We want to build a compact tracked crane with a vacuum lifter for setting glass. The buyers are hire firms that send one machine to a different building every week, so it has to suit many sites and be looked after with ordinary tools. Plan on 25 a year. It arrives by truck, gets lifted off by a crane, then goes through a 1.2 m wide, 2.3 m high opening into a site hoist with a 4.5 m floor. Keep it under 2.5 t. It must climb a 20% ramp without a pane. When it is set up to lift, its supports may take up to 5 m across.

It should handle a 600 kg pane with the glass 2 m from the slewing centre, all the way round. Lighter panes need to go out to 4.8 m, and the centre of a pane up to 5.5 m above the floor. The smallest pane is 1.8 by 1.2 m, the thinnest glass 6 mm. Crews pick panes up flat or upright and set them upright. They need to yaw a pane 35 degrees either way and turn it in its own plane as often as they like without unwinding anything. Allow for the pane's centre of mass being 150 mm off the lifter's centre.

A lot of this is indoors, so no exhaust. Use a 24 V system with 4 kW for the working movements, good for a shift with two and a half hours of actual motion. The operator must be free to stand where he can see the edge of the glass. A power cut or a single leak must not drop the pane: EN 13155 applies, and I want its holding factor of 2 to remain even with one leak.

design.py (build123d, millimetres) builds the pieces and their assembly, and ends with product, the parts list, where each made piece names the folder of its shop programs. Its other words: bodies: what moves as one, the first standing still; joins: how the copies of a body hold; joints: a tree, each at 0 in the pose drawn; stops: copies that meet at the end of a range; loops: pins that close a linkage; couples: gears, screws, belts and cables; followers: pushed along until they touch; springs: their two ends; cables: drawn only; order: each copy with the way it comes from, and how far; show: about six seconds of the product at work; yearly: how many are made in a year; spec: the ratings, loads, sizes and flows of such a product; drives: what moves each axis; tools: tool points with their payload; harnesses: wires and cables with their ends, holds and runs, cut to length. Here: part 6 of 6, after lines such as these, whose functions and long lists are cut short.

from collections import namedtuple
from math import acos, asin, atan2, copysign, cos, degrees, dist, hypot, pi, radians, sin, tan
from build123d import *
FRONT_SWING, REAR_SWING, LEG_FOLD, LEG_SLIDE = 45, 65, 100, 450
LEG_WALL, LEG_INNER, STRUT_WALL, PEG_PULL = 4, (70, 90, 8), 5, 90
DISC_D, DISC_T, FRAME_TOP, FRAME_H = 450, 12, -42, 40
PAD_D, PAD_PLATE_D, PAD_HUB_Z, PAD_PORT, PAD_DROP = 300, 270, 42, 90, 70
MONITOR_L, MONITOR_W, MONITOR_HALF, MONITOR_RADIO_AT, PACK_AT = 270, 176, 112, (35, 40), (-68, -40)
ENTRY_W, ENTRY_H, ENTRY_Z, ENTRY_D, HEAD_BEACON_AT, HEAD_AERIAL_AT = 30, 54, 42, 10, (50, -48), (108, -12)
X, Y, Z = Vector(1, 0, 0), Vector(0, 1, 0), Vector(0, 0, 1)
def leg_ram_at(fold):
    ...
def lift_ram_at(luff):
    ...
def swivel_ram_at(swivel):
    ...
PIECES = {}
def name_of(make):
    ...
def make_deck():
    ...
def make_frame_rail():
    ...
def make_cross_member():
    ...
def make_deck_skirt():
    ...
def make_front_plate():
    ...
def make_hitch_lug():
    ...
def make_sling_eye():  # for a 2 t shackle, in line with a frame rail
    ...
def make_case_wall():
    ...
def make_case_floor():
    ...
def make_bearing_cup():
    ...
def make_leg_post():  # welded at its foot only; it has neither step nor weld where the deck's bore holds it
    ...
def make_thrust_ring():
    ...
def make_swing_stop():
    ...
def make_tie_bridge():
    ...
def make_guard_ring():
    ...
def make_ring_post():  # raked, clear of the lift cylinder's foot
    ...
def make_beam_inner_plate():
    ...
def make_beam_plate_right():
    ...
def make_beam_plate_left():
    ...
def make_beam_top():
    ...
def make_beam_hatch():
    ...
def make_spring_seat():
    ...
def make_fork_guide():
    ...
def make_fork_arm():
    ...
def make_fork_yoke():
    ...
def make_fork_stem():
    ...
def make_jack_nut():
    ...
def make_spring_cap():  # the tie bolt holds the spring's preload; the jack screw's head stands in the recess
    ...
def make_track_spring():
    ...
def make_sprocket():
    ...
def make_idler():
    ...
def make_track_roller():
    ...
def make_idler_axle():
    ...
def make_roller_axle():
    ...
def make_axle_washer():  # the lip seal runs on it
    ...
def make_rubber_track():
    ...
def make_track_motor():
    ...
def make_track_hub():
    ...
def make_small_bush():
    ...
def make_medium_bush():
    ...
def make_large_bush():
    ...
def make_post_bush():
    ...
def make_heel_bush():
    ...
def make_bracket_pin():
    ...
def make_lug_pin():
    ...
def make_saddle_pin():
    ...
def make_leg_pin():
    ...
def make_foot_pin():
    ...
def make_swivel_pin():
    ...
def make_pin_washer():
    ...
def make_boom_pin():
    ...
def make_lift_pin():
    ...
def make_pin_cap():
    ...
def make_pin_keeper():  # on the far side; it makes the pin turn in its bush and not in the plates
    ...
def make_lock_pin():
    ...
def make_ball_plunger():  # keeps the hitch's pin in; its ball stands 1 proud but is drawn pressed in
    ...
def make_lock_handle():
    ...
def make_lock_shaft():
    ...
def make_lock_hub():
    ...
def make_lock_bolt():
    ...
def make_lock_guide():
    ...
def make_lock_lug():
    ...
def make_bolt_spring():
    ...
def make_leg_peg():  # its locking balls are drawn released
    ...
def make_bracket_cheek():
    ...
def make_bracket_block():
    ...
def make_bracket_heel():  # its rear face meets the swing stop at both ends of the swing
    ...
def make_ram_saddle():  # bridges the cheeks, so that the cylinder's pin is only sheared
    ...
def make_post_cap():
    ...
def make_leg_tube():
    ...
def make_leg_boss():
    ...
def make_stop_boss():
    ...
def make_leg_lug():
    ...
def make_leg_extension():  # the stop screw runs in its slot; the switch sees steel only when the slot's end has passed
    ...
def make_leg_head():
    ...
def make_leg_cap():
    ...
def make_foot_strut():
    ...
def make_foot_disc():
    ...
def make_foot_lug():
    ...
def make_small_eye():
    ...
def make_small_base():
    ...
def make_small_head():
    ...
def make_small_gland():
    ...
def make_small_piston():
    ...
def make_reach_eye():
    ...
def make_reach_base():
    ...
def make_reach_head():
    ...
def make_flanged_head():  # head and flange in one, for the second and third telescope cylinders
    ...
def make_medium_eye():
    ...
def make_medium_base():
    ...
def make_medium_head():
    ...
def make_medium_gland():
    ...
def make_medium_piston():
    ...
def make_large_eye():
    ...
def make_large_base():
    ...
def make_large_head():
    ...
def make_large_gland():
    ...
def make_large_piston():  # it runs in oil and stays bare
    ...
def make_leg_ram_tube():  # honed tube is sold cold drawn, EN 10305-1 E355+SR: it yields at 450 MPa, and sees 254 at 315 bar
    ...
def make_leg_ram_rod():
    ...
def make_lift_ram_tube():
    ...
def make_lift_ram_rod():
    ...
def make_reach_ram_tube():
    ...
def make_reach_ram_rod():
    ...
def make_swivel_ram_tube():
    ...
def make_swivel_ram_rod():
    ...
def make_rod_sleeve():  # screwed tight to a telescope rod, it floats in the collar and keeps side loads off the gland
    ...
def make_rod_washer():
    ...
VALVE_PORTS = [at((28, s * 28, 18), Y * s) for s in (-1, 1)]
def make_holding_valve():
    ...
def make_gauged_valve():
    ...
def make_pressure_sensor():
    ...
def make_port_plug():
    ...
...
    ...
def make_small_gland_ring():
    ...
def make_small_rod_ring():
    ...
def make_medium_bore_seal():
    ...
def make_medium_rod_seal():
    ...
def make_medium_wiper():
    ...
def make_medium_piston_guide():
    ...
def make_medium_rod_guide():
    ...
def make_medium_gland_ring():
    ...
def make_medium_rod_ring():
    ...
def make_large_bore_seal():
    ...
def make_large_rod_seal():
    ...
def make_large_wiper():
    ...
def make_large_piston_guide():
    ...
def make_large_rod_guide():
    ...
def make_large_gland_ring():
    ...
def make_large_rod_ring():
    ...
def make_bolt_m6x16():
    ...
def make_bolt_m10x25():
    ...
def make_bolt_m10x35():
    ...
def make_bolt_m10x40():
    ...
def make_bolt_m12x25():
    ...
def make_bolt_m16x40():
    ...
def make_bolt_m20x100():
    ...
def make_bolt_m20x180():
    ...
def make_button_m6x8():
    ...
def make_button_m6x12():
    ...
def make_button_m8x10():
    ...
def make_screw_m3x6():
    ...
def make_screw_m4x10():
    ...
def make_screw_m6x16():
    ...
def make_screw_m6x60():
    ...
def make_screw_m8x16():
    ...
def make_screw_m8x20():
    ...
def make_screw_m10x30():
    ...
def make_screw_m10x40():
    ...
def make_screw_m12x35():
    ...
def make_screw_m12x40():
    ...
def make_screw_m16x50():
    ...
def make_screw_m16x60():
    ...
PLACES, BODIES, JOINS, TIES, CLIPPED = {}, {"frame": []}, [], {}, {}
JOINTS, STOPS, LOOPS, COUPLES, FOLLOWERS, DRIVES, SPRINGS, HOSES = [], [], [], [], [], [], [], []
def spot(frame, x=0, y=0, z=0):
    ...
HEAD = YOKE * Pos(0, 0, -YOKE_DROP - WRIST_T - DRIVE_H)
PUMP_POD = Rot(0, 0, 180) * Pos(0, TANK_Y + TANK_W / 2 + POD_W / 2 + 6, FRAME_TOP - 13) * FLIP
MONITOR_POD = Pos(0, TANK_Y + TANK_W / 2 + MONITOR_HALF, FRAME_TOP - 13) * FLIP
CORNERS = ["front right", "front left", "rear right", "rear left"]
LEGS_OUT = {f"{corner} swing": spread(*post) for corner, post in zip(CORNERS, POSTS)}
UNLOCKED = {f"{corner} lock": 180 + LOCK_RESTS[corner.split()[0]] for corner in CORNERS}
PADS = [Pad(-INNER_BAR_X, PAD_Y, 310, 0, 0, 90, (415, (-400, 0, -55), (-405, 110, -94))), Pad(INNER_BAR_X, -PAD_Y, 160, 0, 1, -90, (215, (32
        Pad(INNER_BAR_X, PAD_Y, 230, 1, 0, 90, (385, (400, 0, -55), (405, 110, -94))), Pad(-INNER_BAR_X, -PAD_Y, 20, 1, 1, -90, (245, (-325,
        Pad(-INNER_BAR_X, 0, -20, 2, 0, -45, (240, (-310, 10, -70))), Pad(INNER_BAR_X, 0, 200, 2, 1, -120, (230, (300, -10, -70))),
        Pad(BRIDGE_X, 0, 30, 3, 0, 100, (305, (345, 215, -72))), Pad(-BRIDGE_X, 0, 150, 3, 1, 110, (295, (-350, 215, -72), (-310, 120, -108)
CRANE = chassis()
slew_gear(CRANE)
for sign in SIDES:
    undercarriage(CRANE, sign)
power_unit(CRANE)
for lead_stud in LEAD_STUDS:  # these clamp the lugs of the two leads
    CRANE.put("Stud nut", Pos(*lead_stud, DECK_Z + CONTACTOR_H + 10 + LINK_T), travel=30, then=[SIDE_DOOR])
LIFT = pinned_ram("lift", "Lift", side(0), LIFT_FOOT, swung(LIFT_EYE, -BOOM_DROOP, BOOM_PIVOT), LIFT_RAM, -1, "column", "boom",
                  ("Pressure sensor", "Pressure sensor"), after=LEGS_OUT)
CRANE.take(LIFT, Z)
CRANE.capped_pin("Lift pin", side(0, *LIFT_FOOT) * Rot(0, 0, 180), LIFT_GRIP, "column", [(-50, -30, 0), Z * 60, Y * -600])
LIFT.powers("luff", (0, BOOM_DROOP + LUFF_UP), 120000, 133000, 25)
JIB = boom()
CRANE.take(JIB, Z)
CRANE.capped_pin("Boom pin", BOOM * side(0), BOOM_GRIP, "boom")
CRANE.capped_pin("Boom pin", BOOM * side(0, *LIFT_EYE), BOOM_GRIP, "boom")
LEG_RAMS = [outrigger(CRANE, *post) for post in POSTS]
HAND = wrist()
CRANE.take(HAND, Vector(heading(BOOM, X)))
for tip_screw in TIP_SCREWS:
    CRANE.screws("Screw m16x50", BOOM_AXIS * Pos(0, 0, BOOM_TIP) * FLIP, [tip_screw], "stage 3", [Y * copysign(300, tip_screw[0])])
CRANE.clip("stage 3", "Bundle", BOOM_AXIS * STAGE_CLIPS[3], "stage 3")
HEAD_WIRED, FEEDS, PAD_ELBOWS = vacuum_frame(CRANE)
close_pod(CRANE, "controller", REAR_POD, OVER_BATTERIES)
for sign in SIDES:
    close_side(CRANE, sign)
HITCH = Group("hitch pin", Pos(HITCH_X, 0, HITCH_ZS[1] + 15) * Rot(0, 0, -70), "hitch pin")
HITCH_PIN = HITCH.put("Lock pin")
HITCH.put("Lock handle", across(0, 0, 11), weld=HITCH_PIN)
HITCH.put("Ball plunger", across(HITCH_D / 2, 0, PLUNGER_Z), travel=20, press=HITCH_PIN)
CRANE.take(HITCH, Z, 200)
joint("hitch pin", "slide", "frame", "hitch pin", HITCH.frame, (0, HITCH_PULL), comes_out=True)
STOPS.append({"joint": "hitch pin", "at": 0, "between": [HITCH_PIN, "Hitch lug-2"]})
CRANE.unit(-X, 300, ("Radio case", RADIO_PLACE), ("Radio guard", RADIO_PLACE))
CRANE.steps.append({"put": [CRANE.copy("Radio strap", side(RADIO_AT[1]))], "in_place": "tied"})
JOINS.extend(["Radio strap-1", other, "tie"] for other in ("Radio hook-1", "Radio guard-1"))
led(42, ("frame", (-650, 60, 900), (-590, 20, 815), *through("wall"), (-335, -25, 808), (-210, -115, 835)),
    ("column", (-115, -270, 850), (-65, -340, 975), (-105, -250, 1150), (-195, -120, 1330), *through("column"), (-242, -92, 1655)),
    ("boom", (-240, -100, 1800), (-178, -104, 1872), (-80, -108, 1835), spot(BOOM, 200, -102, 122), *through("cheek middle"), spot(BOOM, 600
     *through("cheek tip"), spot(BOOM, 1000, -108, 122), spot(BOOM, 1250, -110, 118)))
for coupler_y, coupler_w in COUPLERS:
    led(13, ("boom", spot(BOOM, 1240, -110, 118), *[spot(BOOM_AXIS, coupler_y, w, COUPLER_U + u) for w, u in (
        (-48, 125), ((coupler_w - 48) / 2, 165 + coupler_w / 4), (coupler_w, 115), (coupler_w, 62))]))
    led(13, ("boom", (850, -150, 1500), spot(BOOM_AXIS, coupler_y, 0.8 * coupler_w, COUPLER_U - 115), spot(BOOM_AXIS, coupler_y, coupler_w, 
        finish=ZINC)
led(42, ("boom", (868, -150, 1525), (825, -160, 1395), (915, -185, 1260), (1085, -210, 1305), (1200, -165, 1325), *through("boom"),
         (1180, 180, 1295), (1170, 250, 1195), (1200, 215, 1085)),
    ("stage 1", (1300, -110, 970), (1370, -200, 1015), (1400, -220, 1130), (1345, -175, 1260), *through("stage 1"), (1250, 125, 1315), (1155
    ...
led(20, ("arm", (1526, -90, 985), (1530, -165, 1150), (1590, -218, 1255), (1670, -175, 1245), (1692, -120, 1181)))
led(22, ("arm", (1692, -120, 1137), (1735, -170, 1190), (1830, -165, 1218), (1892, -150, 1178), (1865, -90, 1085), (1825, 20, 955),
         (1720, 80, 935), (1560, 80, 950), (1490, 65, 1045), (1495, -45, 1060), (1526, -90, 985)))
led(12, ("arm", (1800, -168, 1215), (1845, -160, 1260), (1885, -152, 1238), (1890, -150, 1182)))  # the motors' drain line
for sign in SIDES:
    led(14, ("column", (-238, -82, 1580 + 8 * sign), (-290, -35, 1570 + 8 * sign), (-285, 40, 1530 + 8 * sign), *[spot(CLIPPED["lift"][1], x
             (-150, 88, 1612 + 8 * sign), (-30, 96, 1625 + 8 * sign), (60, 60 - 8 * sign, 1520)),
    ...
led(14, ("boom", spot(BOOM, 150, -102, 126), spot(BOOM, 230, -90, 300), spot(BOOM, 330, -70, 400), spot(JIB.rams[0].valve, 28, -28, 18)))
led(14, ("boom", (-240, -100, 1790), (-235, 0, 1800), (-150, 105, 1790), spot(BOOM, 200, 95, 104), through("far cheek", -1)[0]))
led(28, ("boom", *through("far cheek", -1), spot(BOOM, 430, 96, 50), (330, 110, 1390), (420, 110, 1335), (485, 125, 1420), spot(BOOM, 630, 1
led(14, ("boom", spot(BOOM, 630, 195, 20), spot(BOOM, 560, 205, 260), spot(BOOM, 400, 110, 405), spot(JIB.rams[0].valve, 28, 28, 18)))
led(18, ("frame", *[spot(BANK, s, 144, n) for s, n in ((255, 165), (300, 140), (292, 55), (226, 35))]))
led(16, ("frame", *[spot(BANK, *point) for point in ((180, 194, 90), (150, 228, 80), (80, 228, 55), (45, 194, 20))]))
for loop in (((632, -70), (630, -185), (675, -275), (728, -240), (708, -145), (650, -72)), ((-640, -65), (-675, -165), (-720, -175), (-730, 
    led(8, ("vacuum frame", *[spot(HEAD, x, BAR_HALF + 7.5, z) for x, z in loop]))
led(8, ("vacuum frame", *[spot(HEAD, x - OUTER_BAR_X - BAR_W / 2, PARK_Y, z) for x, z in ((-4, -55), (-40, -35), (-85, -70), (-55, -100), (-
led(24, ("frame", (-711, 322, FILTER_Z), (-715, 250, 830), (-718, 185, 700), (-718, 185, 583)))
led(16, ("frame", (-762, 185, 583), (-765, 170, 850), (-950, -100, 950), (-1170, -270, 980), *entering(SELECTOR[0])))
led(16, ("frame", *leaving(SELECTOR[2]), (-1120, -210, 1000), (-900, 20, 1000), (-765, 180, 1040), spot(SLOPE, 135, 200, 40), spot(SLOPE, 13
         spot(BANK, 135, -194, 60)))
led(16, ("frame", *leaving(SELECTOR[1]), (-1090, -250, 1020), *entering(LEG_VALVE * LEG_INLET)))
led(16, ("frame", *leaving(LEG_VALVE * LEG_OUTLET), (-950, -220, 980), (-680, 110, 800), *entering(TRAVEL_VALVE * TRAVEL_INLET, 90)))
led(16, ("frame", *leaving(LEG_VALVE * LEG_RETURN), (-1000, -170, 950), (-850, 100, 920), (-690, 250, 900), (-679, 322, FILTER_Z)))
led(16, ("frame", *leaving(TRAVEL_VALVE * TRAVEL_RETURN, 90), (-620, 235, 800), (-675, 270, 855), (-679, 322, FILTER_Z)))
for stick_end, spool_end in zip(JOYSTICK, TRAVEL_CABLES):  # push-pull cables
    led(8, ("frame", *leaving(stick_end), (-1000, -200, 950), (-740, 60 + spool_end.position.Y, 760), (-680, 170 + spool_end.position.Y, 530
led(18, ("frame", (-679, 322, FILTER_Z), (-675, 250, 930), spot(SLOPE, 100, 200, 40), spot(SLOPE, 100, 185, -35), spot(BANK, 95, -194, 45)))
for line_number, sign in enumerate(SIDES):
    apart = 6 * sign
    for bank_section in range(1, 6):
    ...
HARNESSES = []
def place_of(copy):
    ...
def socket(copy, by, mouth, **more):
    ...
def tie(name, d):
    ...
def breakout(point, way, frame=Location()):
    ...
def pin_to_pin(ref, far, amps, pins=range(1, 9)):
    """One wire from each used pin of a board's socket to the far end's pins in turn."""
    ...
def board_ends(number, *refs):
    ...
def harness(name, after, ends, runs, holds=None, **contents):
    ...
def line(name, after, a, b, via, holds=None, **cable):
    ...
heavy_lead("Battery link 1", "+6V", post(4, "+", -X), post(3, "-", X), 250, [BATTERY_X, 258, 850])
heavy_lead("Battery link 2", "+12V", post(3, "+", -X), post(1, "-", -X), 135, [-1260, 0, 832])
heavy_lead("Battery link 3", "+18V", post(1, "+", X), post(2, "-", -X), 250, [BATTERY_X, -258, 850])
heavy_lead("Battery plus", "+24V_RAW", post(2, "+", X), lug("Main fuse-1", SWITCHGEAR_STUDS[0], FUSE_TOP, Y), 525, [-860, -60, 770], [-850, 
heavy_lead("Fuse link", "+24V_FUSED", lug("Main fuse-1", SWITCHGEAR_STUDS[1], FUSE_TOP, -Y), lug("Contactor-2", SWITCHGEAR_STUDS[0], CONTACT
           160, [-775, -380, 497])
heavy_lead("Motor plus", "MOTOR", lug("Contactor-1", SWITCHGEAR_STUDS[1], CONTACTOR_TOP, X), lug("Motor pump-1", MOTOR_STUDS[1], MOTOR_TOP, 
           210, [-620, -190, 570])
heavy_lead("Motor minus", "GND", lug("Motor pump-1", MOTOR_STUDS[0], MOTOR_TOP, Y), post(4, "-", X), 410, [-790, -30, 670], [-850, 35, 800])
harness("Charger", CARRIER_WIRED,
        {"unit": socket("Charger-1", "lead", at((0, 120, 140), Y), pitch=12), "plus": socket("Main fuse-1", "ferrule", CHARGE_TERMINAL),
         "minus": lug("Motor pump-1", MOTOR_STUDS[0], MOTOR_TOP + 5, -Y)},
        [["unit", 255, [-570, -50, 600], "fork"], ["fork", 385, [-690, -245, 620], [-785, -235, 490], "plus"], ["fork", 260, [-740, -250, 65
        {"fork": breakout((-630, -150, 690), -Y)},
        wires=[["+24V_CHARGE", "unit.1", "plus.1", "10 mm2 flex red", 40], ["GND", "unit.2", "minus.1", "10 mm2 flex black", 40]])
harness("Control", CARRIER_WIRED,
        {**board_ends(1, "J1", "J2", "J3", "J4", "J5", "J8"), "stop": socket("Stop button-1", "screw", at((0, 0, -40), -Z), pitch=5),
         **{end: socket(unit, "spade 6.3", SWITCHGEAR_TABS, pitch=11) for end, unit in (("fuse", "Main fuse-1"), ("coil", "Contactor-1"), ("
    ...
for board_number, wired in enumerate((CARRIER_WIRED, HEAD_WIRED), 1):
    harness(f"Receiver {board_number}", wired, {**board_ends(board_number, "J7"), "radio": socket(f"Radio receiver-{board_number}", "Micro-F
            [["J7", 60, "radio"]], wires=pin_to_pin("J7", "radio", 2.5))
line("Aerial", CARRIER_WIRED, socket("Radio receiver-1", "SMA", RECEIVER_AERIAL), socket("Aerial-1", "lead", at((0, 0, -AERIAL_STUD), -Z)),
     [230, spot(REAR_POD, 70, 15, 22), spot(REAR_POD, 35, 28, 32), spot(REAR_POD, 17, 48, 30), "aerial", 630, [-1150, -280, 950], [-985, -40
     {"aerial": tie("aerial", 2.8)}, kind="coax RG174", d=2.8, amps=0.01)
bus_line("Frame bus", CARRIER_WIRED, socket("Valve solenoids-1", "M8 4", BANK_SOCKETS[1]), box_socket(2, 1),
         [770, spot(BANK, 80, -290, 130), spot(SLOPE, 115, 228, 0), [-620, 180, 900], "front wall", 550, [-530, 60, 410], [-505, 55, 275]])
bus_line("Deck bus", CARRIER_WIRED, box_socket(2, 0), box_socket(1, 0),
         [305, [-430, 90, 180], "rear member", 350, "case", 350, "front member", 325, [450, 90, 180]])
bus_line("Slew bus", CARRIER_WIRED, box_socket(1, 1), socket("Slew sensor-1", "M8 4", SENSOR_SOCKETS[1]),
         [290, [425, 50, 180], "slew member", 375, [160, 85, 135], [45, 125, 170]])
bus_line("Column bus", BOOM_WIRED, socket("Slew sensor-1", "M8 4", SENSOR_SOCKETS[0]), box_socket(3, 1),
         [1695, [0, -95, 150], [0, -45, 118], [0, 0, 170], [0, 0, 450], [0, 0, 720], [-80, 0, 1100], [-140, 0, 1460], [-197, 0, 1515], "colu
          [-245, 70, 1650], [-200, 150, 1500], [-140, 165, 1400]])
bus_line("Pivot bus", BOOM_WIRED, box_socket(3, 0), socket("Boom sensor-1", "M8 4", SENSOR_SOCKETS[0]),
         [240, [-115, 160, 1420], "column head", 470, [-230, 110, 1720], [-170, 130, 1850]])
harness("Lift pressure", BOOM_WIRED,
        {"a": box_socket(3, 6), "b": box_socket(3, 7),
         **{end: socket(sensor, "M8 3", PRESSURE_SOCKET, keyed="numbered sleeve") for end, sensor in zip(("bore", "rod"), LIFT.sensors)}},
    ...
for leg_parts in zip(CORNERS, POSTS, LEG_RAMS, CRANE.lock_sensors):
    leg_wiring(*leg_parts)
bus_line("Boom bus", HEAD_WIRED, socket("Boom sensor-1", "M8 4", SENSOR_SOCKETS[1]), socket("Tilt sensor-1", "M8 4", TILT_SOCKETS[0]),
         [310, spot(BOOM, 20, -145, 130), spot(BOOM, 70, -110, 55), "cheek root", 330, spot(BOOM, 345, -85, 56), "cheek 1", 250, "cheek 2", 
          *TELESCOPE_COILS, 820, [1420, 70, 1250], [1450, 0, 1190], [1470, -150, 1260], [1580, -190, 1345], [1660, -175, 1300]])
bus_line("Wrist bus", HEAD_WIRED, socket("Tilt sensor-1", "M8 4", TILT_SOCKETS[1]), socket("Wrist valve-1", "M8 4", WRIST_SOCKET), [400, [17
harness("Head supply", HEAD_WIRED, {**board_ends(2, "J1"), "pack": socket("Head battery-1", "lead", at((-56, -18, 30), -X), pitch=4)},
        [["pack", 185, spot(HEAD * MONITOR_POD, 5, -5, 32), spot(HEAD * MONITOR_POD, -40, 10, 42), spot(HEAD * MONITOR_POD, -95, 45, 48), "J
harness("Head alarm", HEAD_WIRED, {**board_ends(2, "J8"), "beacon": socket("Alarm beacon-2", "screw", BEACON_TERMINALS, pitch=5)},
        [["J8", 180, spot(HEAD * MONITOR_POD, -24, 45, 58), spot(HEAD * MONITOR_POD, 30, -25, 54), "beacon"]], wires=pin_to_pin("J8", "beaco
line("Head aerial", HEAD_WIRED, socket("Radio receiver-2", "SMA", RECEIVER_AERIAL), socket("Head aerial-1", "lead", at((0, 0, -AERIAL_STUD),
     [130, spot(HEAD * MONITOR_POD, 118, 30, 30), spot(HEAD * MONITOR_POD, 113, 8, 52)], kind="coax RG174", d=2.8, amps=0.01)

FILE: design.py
harness("Pumps", HEAD_WIRED, {**board_ends(2, "J5", "J6"), **{f"pump{k}": socket(f"Vacuum pump-{k}", "lead", PUMP_SOCKET, pitch=2.6) for k in (1, 2)}},
        [["J5", 60, "pod"], ["J6", 38, "pod"], {"via": ["pod", 32, "entry", 72, "beam 2", 220, "beam 1", 80, "fork"], "cover": "shrink"}, ["fork", 85, "pump1"], ["fork", 85, "pump2"]],
        {"pod": breakout((0, 58, ENTRY_Z + 6), Y, HEAD * MONITOR_POD), "entry": {"by": "Cable entry-1", **breakout((0, MONITOR_W / 2 + 1, ENTRY_Z), Y, HEAD * MONITOR_POD)},
         "beam 1": tie("beam 1", 10), "beam 2": tie("beam 2", 10), "fork": breakout((0, 22, 30), -Y, HEAD * PUMP_POD)},
        wires=pin_to_pin("J5", "pump1", 1.5) + pin_to_pin("J6", "pump2", 1.5))


def air_line(name, after, a, b, *via):
    line(name, after, a, socket(b, "fitting", ELBOW_MOUTH), via, kind="black PU hose 8x5.5", colour="black", d=8)


# Each pump serves one tube of the far beam by its outer port, and one of the near beam by its inner port
for feed_number, (feed, feed_way) in enumerate(zip(FEEDS, ((77,), (103,), (320, spot(HEAD, -20, -120, -110)), (350, spot(HEAD, 20, -120, -110))))):
    air_line(f"Vacuum feed {feed_number + 1}", "Vacuum pump-2", socket(f"Vacuum pump-{2 - feed_number % 2}", "fitting", PUMP_PORTS[feed_number // 2]), feed, *feed_way)
for pad_number, (pad, (beam_elbow, pad_elbow)) in enumerate(zip(PADS, PAD_ELBOWS), 1):
    air_line(f"Pad hose {pad_number}", HEAD_WIRED, socket(beam_elbow, "fitting", ELBOW_MOUTH), pad_elbow, pad.hose[0], *[spot(HEAD, *point) for point in pad.hose[1:]])


def oil_line(name, after, a, b, *via):
    line(name, after, a, b, via, kind="black hydraulic hose 10x5", colour="black", d=10)


# From the wrist's valve block, a pair of hoses to each actuator
for hose_number, (port, (unit, mouth, *way)) in enumerate(zip(WRIST_PORTS, (
        (HAND.motors[0], MOTOR_PORTS[0], 480, [1655, -115, 1015], [1590, -200, 985], [1490, -165, 988]),
        (HAND.ram.holder, VALVE_PORTS[1], 300, [1668, -142, 1042], [1688, -185, 1130]),
        (HAND.motors[0], MOTOR_PORTS[1], 560, [1685, -110, 1000], [1620, -215, 1005], [1490, -185, 1014]),
        (HAND.ram.holder, VALVE_PORTS[0], 435, [1685, -140, 1030], [1615, -215, 1055], [1520, -195, 1140]),
        (HAND.motors[1], MOTOR_PORTS[0], 480, [1735, -130, 970], [1785, -170, 860]),
        (HAND.motors[1], MOTOR_PORTS[1], 480, [1745, -160, 985], [1805, -175, 870]))), 1):
    oil_line(f"Wrist hose {hose_number}", "Wrist valve-1", socket("Wrist valve-1", "fitting", port), socket(unit, "fitting", mouth, after=HEAD_WIRED), *way)


def copies(make):
    piece = make()
    return [place * piece for place in PLACES[name_of(make)]]


if __name__ == "__main__":
    assembly = Compound(children=[
        *copies(make_deck),  # Deck
        *copies(make_frame_rail),  # Frame rail
        *copies(make_cross_member),  # Cross member
        *copies(make_deck_skirt),  # Deck skirt
        *copies(make_front_plate),  # Front plate
        *copies(make_hitch_lug),  # Hitch lug
        *copies(make_sling_eye),  # Sling eye
        *copies(make_case_wall),  # Case wall
        *copies(make_case_floor),  # Case floor
        *copies(make_bearing_cup),  # Bearing cup
        *copies(make_leg_post),  # Leg post
        *copies(make_thrust_ring),  # Thrust ring
        *copies(make_swing_stop),  # Swing stop
        *copies(make_tie_bridge),  # Tie bridge
        *copies(make_guard_ring),  # Guard ring
        *copies(make_ring_post),  # Ring post
        *copies(make_beam_inner_plate),  # Beam inner plate
        *copies(make_beam_plate_right),  # Beam plate right
        *copies(make_beam_plate_left),  # Beam plate left
        *copies(make_beam_top),  # Beam top
        *copies(make_beam_hatch),  # Beam hatch
        *copies(make_spring_seat),  # Spring seat
        *copies(make_fork_guide),  # Fork guide
        *copies(make_fork_arm),  # Fork arm
        *copies(make_fork_yoke),  # Fork yoke
        *copies(make_fork_stem),  # Fork stem
        *copies(make_jack_nut),  # Jack nut
        *copies(make_spring_cap),  # Spring cap
        *copies(make_track_spring),  # Track spring
        *copies(make_sprocket),  # Sprocket
        *copies(make_idler),  # Idler
        *copies(make_track_roller),  # Track roller
        *copies(make_idler_axle),  # Idler axle
        *copies(make_roller_axle),  # Roller axle
        *copies(make_axle_washer),  # Axle washer
        *copies(make_rubber_track),  # Rubber track
        *copies(make_track_motor),  # Track motor
        *copies(make_track_hub),  # Track hub
        *copies(make_small_bush),  # Small bush
        *copies(make_medium_bush),  # Medium bush
        *copies(make_large_bush),  # Large bush
        *copies(make_post_bush),  # Post bush
        *copies(make_heel_bush),  # Heel bush
        *copies(make_bracket_pin),  # Bracket pin
        *copies(make_lug_pin),  # Lug pin
        *copies(make_saddle_pin),  # Saddle pin
        *copies(make_leg_pin),  # Leg pin
        *copies(make_foot_pin),  # Foot pin
        *copies(make_swivel_pin),  # Swivel pin
        *copies(make_pin_washer),  # Pin washer
        *copies(make_boom_pin),  # Boom pin
        *copies(make_lift_pin),  # Lift pin
        *copies(make_pin_cap),  # Pin cap
        *copies(make_pin_keeper),  # Pin keeper
        *copies(make_lock_pin),  # Lock pin
        *copies(make_ball_plunger),  # Ball plunger
        *copies(make_lock_handle),  # Lock handle
        *copies(make_lock_shaft),  # Lock shaft
        *copies(make_lock_hub),  # Lock hub
        *copies(make_lock_bolt),  # Lock bolt
        *copies(make_lock_guide),  # Lock guide
        *copies(make_lock_lug),  # Lock lug
        *copies(make_bolt_spring),  # Bolt spring
        *copies(make_leg_peg),  # Leg peg
        *copies(make_bracket_cheek),  # Bracket cheek
        *copies(make_bracket_block),  # Bracket block
        *copies(make_bracket_heel),  # Bracket heel
        *copies(make_ram_saddle),  # Ram saddle
        *copies(make_post_cap),  # Post cap
        *copies(make_leg_tube),  # Leg tube
        *copies(make_leg_boss),  # Leg boss
        *copies(make_stop_boss),  # Stop boss
        *copies(make_leg_lug),  # Leg lug
        *copies(make_leg_extension),  # Leg extension
        *copies(make_leg_head),  # Leg head
        *copies(make_leg_cap),  # Leg cap
        *copies(make_foot_strut),  # Foot strut
        *copies(make_foot_disc),  # Foot disc
        *copies(make_foot_lug),  # Foot lug
        *copies(make_small_eye),  # Small eye
        *copies(make_small_base),  # Small base
        *copies(make_small_head),  # Small head
        *copies(make_small_gland),  # Small gland
        *copies(make_small_piston),  # Small piston
        *copies(make_reach_eye),  # Reach eye
        *copies(make_reach_base),  # Reach base
        *copies(make_reach_head),  # Reach head
        *copies(make_flanged_head),  # Flanged head
        *copies(make_medium_eye),  # Medium eye
        *copies(make_medium_base),  # Medium base
        *copies(make_medium_head),  # Medium head
        *copies(make_medium_gland),  # Medium gland
        *copies(make_medium_piston),  # Medium piston
        *copies(make_large_eye),  # Large eye
        *copies(make_large_base),  # Large base
        *copies(make_large_head),  # Large head
        *copies(make_large_gland),  # Large gland
        *copies(make_large_piston),  # Large piston
        *copies(make_leg_ram_tube),  # Leg ram tube
        *copies(make_leg_ram_rod),  # Leg ram rod
        *copies(make_lift_ram_tube),  # Lift ram tube
        *copies(make_lift_ram_rod),  # Lift ram rod
        *copies(make_reach_ram_tube),  # Reach ram tube
        *copies(make_reach_ram_rod),  # Reach ram rod
        *copies(make_swivel_ram_tube),  # Swivel ram tube
        *copies(make_swivel_ram_rod),  # Swivel ram rod
        *copies(make_rod_sleeve),  # Rod sleeve
        *copies(make_rod_washer),  # Rod washer
        *copies(make_holding_valve),  # Holding valve
        *copies(make_gauged_valve),  # Gauged valve
        *copies(make_pressure_sensor),  # Pressure sensor
        *copies(make_port_plug),  # Port plug
        *copies(make_port_elbow),  # Port elbow
        *copies(make_worm_wheel),  # Worm wheel
        *copies(make_worm),  # Worm
        *copies(make_worm_cartridge),  # Worm cartridge
        *copies(make_worm_shim),  # Worm shim
        *copies(make_worm_cover),  # Worm cover
        *copies(make_worm_coupling),  # Worm coupling
        *copies(make_dog_screw),  # Dog screw
        *copies(make_slew_lid),  # Slew lid
        *copies(make_slew_neck),  # Slew neck
        *copies(make_grease_nipple),  # Grease nipple
        *copies(make_spindle),  # Spindle
        *copies(make_wheel_spacer),  # Wheel spacer
        *copies(make_spindle_plate),  # Spindle plate
        *copies(make_cup_cover),  # Cup cover
        *copies(make_column_foot),  # Column foot
        *copies(make_column_side),  # Column side
        *copies(make_type_plate),  # Type plate
        *copies(make_column_web),  # Column web
        *copies(make_column_boss),  # Column boss
        *copies(make_lift_lug),  # Lift lug
        *copies(make_outer_boom),  # Outer boom
        *copies(make_first_section),  # First section
        *copies(make_second_section),  # Second section
        *copies(make_third_section),  # Third section
        *copies(make_outer_collar),  # Outer collar
        *copies(make_first_collar),  # First collar
        *copies(make_second_collar),  # Second collar
        *copies(make_third_collar),  # Third collar
        *copies(make_boom_cheek),  # Boom cheek
        *copies(make_boom_boss),  # Boom boss
        *copies(make_boom_end_plate),  # Boom end plate
        *copies(make_boom_doubler),  # Boom doubler
        *copies(make_ram_anchor),  # Ram anchor
        *copies(make_tail_pad),  # Tail pad
        *copies(make_first_shoe),  # First shoe
        *copies(make_second_shoe),  # Second shoe
        *copies(make_third_shoe),  # Third shoe
        *copies(make_mouth_pad),  # Mouth pad
        *copies(make_coupler_plate),  # Coupler plate
        *copies(make_quick_coupling),  # Quick coupling
        *copies(make_bulkhead_nut),  # Bulkhead nut
        *copies(make_red_cap),  # Red cap
        *copies(make_yellow_cap),  # Yellow cap
        *copies(make_blue_cap),  # Blue cap
        *copies(make_hose_mast),  # Hose mast
        *copies(make_mast_fender),  # Mast fender
        *copies(make_mast_knob),  # Mast knob
        *copies(make_tip_flange),  # Tip flange
        *copies(make_nose_flange),  # Nose flange
        *copies(make_nose_plate),  # Nose plate
        *copies(make_arm_plate),  # Arm plate
        *copies(make_arm_rib),  # Arm rib
        *copies(make_swivel_barrel),  # Swivel barrel
        *copies(make_barrel_end),  # Barrel end
        *copies(make_arm_lug),  # Arm lug
        *copies(make_yoke_base),  # Yoke base
        *copies(make_yoke_post),  # Yoke post
        *copies(make_yoke_lever),  # Yoke lever
        *copies(make_drive_housing),  # Drive housing
        *copies(make_drive_ring),  # Drive ring
        *copies(make_drive_worm),  # Drive worm
        *copies(make_tilt_housing),  # Tilt housing
        *copies(make_tilt_ring),  # Tilt ring
        *copies(make_tilt_worm),  # Tilt worm
        *copies(make_orbital_motor),  # Orbital motor
        *copies(make_orbital_shaft),  # Orbital shaft
        *copies(make_rotate_motor),  # Rotate motor
        *copies(make_rotate_shaft),  # Rotate shaft
        *copies(make_slew_motor),  # Slew motor
        *copies(make_slew_motor_shaft),  # Slew motor shaft
        *copies(make_wrist_valve),  # Wrist valve
        *copies(make_rotor_disc),  # Rotor disc
        *copies(make_disc_rim),  # Disc rim
        *copies(make_reserve_beam),  # Reserve beam
        *copies(make_reserve_cap),  # Reserve cap
        *copies(make_pad_bar),  # Pad bar
        *copies(make_pad_bridge),  # Pad bridge
        *copies(make_bar_link),  # Bar link
        *copies(make_bar_cap),  # Bar cap
        *copies(make_pad_plate),  # Pad plate
        *copies(make_pad_seal),  # Pad seal
        *copies(make_pad_spring),  # Pad spring
        *copies(make_pad_bush),  # Pad bush
        *copies(make_pad_stem),  # Pad stem
        *copies(make_vacuum_elbow),  # Vacuum elbow
        *copies(make_vacuum_gauge),  # Vacuum gauge
        *copies(make_monitor_shelf),  # Monitor shelf
        *copies(make_pump_shelf),  # Pump shelf
        *copies(make_pod_cover),  # Pod cover
        *copies(make_monitor_cover),  # Monitor cover
        *copies(make_monitor_gasket),  # Monitor gasket
        *copies(make_cable_entry),  # Cable entry
        *copies(make_cover_sleeve),  # Cover sleeve
        *copies(make_vacuum_pump),  # Vacuum pump
        *copies(make_head_battery),  # Head battery
        *copies(make_radio_receiver),  # Radio receiver
        *copies(make_control_board),  # Control board
        *copies(make_board_spacer),  # Board spacer
        *copies(make_house_floor),  # House floor
        *copies(make_front_wall),  # Front wall
        *copies(make_wall_lug),  # Wall lug
        *copies(make_console),  # Console
        *copies(make_door),  # Door
        *copies(make_hinge_pin),  # Hinge pin
        *copies(make_hinge_socket),  # Hinge socket
        *copies(make_cover_foot),  # Cover foot
        *copies(make_cover_right),  # Cover right
        *copies(make_cover_left),  # Cover left
        *copies(make_shoulder_plate),  # Shoulder plate
        *copies(make_shoulder_right),  # Shoulder right
        *copies(make_shoulder_left),  # Shoulder left
        *copies(make_console_cleat),  # Console cleat
        *copies(make_rear_wall),  # Rear wall
        *copies(make_cover_post),  # Cover post
        *copies(make_sling_bar),  # Sling bar
        *copies(make_sling_collar),  # Sling collar
        *copies(make_handrail),  # Handrail
        *copies(make_radio_hook),  # Radio hook
        *copies(make_selector_valve),  # Selector valve
        *copies(make_travel_joystick),  # Travel joystick
        *copies(make_travel_valve),  # Travel valve
        *copies(make_leg_valve),  # Leg valve
        *copies(make_aerial),  # Aerial
        *copies(make_head_aerial),  # Head aerial
        *copies(make_aerial_nut),  # Aerial nut
        *copies(make_stop_button),  # Stop button
        *copies(make_alarm_beacon),  # Alarm beacon
        *copies(make_stop_nut),  # Stop nut
        *copies(make_valve_bank),  # Valve bank
        *copies(make_valve_solenoids),  # Valve solenoids
        *copies(make_radio_case),  # Radio case
        *copies(make_radio_guard),  # Radio guard
        *copies(make_radio_strap),  # Radio strap
        *copies(make_battery_tray),  # Battery tray
        *copies(make_battery_packing),  # Battery packing
        *copies(make_battery),  # Battery
        *copies(make_battery_clamp),  # Battery clamp
        *copies(make_motor_pump),  # Motor pump
        *copies(make_contactor),  # Contactor
        *copies(make_contactor_link),  # Contactor link
        *copies(make_stud_nut),  # Stud nut
        *copies(make_main_fuse),  # Main fuse
        *copies(make_charger),  # Charger
        *copies(make_tank_wall),  # Tank wall
        *copies(make_tank_base),  # Tank base
        *copies(make_tank_lid),  # Tank lid
        *copies(make_oil_filter),  # Oil filter
        *copies(make_drain_cock),  # Drain cock
        *copies(make_slew_sensor),  # Slew sensor
        *copies(make_slew_sensor_hub),  # Slew sensor hub
        *copies(make_boom_sensor),  # Boom sensor
        *copies(make_tilt_sensor),  # Tilt sensor
        *copies(make_leg_sensor),  # Leg sensor
        *copies(make_input_box),  # Input box
        *copies(make_axle_screw),  # Axle screw
        *copies(make_lid_screw),  # Lid screw
        *copies(make_arm_screw),  # Arm screw
        *copies(make_dowel),  # Dowel
        *copies(make_crank_pin),  # Crank pin
        *copies(make_hub_pin),  # Hub pin
        *copies(make_jack_lock_nut),  # Jack lock nut
        *copies(make_circlip),  # Circlip
        *copies(make_medium_circlip),  # Medium circlip
        *copies(make_pin_shim),  # Pin shim
        *copies(make_medium_shim),  # Medium shim
        *copies(make_wheel_seal),  # Wheel seal
        *copies(make_neck_seal),  # Neck seal
        *copies(make_wheel_key),  # Wheel key
        *copies(make_worm_key),  # Worm key
        *copies(make_battery_rod),  # Battery rod
        *copies(make_battery_nut),  # Battery nut
        *copies(make_pad_washer),  # Pad washer
        *copies(make_bundle_clip),  # Bundle clip
        *copies(make_pair_clip),  # Pair clip
        *copies(make_cable_clip),  # Cable clip
        *copies(make_clip_screw),  # Clip screw
        *copies(make_rail_grommet),  # Rail grommet
        *copies(make_floor_grommet),  # Floor grommet
        *copies(make_wall_grommet),  # Wall grommet
        *copies(make_slope_grommet),  # Slope grommet
        *copies(make_console_grommet),  # Console grommet
        *copies(make_column_grommet),  # Column grommet
        *copies(make_deck_grommet),  # Deck grommet
        *copies(make_wheel_bearing_inner),  # Wheel bearing inner
        *copies(make_wheel_bearing_outer),  # Wheel bearing outer
        *copies(make_worm_bearing_inner),  # Worm bearing inner
        *copies(make_worm_bearing_outer),  # Worm bearing outer
        *copies(make_upper_bearing_inner),  # Upper bearing inner
        *copies(make_upper_bearing_outer),  # Upper bearing outer
        *copies(make_lower_bearing_inner),  # Lower bearing inner
        *copies(make_lower_bearing_outer),  # Lower bearing outer
        *copies(make_small_bore_seal),  # Small bore seal
        *copies(make_small_rod_seal),  # Small rod seal
        *copies(make_small_wiper),  # Small wiper
        *copies(make_small_piston_guide),  # Small piston guide
        *copies(make_small_rod_guide),  # Small rod guide
        *copies(make_small_gland_ring),  # Small gland ring
        *copies(make_small_rod_ring),  # Small rod ring
        *copies(make_medium_bore_seal),  # Medium bore seal
        *copies(make_medium_rod_seal),  # Medium rod seal
        *copies(make_medium_wiper),  # Medium wiper
        *copies(make_medium_piston_guide),  # Medium piston guide
        *copies(make_medium_rod_guide),  # Medium rod guide
        *copies(make_medium_gland_ring),  # Medium gland ring
        *copies(make_medium_rod_ring),  # Medium rod ring
        *copies(make_large_bore_seal),  # Large bore seal
        *copies(make_large_rod_seal),  # Large rod seal
        *copies(make_large_wiper),  # Large wiper
        *copies(make_large_piston_guide),  # Large piston guide
        *copies(make_large_rod_guide),  # Large rod guide
        *copies(make_large_gland_ring),  # Large gland ring
        *copies(make_large_rod_ring),  # Large rod ring
        *copies(make_bolt_m6x16),  # Bolt m6x16
        *copies(make_bolt_m10x25),  # Bolt m10x25
        *copies(make_bolt_m10x35),  # Bolt m10x35
        *copies(make_bolt_m10x40),  # Bolt m10x40
        *copies(make_bolt_m12x25),  # Bolt m12x25
        *copies(make_bolt_m16x40),  # Bolt m16x40
        *copies(make_bolt_m20x100),  # Bolt m20x100
        *copies(make_bolt_m20x180),  # Bolt m20x180
        *copies(make_button_m6x8),  # Button m6x8
        *copies(make_button_m6x12),  # Button m6x12
        *copies(make_button_m8x10),  # Button m8x10
        *copies(make_screw_m3x6),  # Screw m3x6
        *copies(make_screw_m4x10),  # Screw m4x10
        *copies(make_screw_m6x16),  # Screw m6x16
        *copies(make_screw_m6x60),  # Screw m6x60
        *copies(make_screw_m8x16),  # Screw m8x16
        *copies(make_screw_m8x20),  # Screw m8x20
        *copies(make_screw_m10x30),  # Screw m10x30
        *copies(make_screw_m10x40),  # Screw m10x40
        *copies(make_screw_m12x35),  # Screw m12x35
        *copies(make_screw_m12x40),  # Screw m12x40
        *copies(make_screw_m16x50),  # Screw m16x50

        *copies(make_screw_m16x60),  # Screw m16x60
    ])

LEGS_LEVEL, LEGS_DOWN = 85, 94.9


def each_leg(**values):
    return {f"{corner} {name}": value for corner in CORNERS for name, value in values.items()}

product = {
    "name": "Tracked glazing crane with vacuum manipulator",
    "yearly": 25,
    "pieces": PIECES,
    "bodies": BODIES,
    "joins": JOINS,
    "joints": JOINTS,
    "stops": STOPS,
    "loops": LOOPS,
    "couples": COUPLES,
    "followers": FOLLOWERS,
    "springs": SPRINGS,
    "drives": DRIVES,
    # 600 kg holds at short reach, on the outriggers: by the lift cylinder's pressures and the slew angle,
    # the limiter stops at 23 kNm about the boom's pivot, and at 15 kNm over the housing
    # At -0.7 bar a pad holds 2.3 kN by friction: all eight 3.1 times this load, and with one circuit lost 2.4 times (EN 13155 asks 2).
    "tools": [{"on": "Rotor disc-1", "at": spot(HEAD, 0, 0, FRAME_TOP - PAD_DROP - PAD_HUB_Z), "payload_kg": 600}],
    "cables": HOSES,
    "harnesses": HARNESSES,
    "order": CRANE.steps,
    "show": [
        {"move": {"right track": 180, "left track": 180}, "seconds": 0.8, "steady": True},
        {"move": UNLOCKED, "seconds": 0.3},
        {"move": LEGS_OUT, "seconds": 0.6},
        {"move": each_leg(lock=0, stroke=leg_ram_at(LEGS_LEVEL) - leg_ram_at(0), foot=LEGS_LEVEL, peg=PEG_PULL), "seconds": 1},
        {"move": each_leg(extend=LEG_SLIDE), "seconds": 0.4},
        {"move": each_leg(peg=0, stroke=leg_ram_at(LEGS_DOWN) - leg_ram_at(0), foot=LEGS_DOWN), "seconds": 0.4},
        {"move": {"lift stroke": lift_ram_at(55) - lift_ram_at(0), "tilt": 35}, "seconds": 1.2},
        {"move": {"slew": 45, "rotate": 90}, "seconds": 1.2},
        {"move": {"telescope 1": 700, "telescope 2": 700, "telescope 3": 700, "swivel stroke": swivel_ram_at(25) - swivel_ram_at(0)}, "seconds": 1.2},
    ],
    "spec": {"grams": 1900000,
             "volts": 24, "watts": 4000,
             "flows": [{"of": "air", "bar": 0.8, "bore": 4, "in": spot(place_of(feed) * ELBOW_MOUTH, z=-2), "out": spot(place_of(port) * ELBOW_MOUTH, z=-2)}
                       for feed, (port, _) in zip(FEEDS, PAD_ELBOWS[::2])],
             "loads": [{"in": ram.tube, "bar": bar} for ram, bar in ((LIFT, 210), (JIB.rams[0], 210), (LEG_RAMS[0], 315), (HAND.ram, 210))]},
}
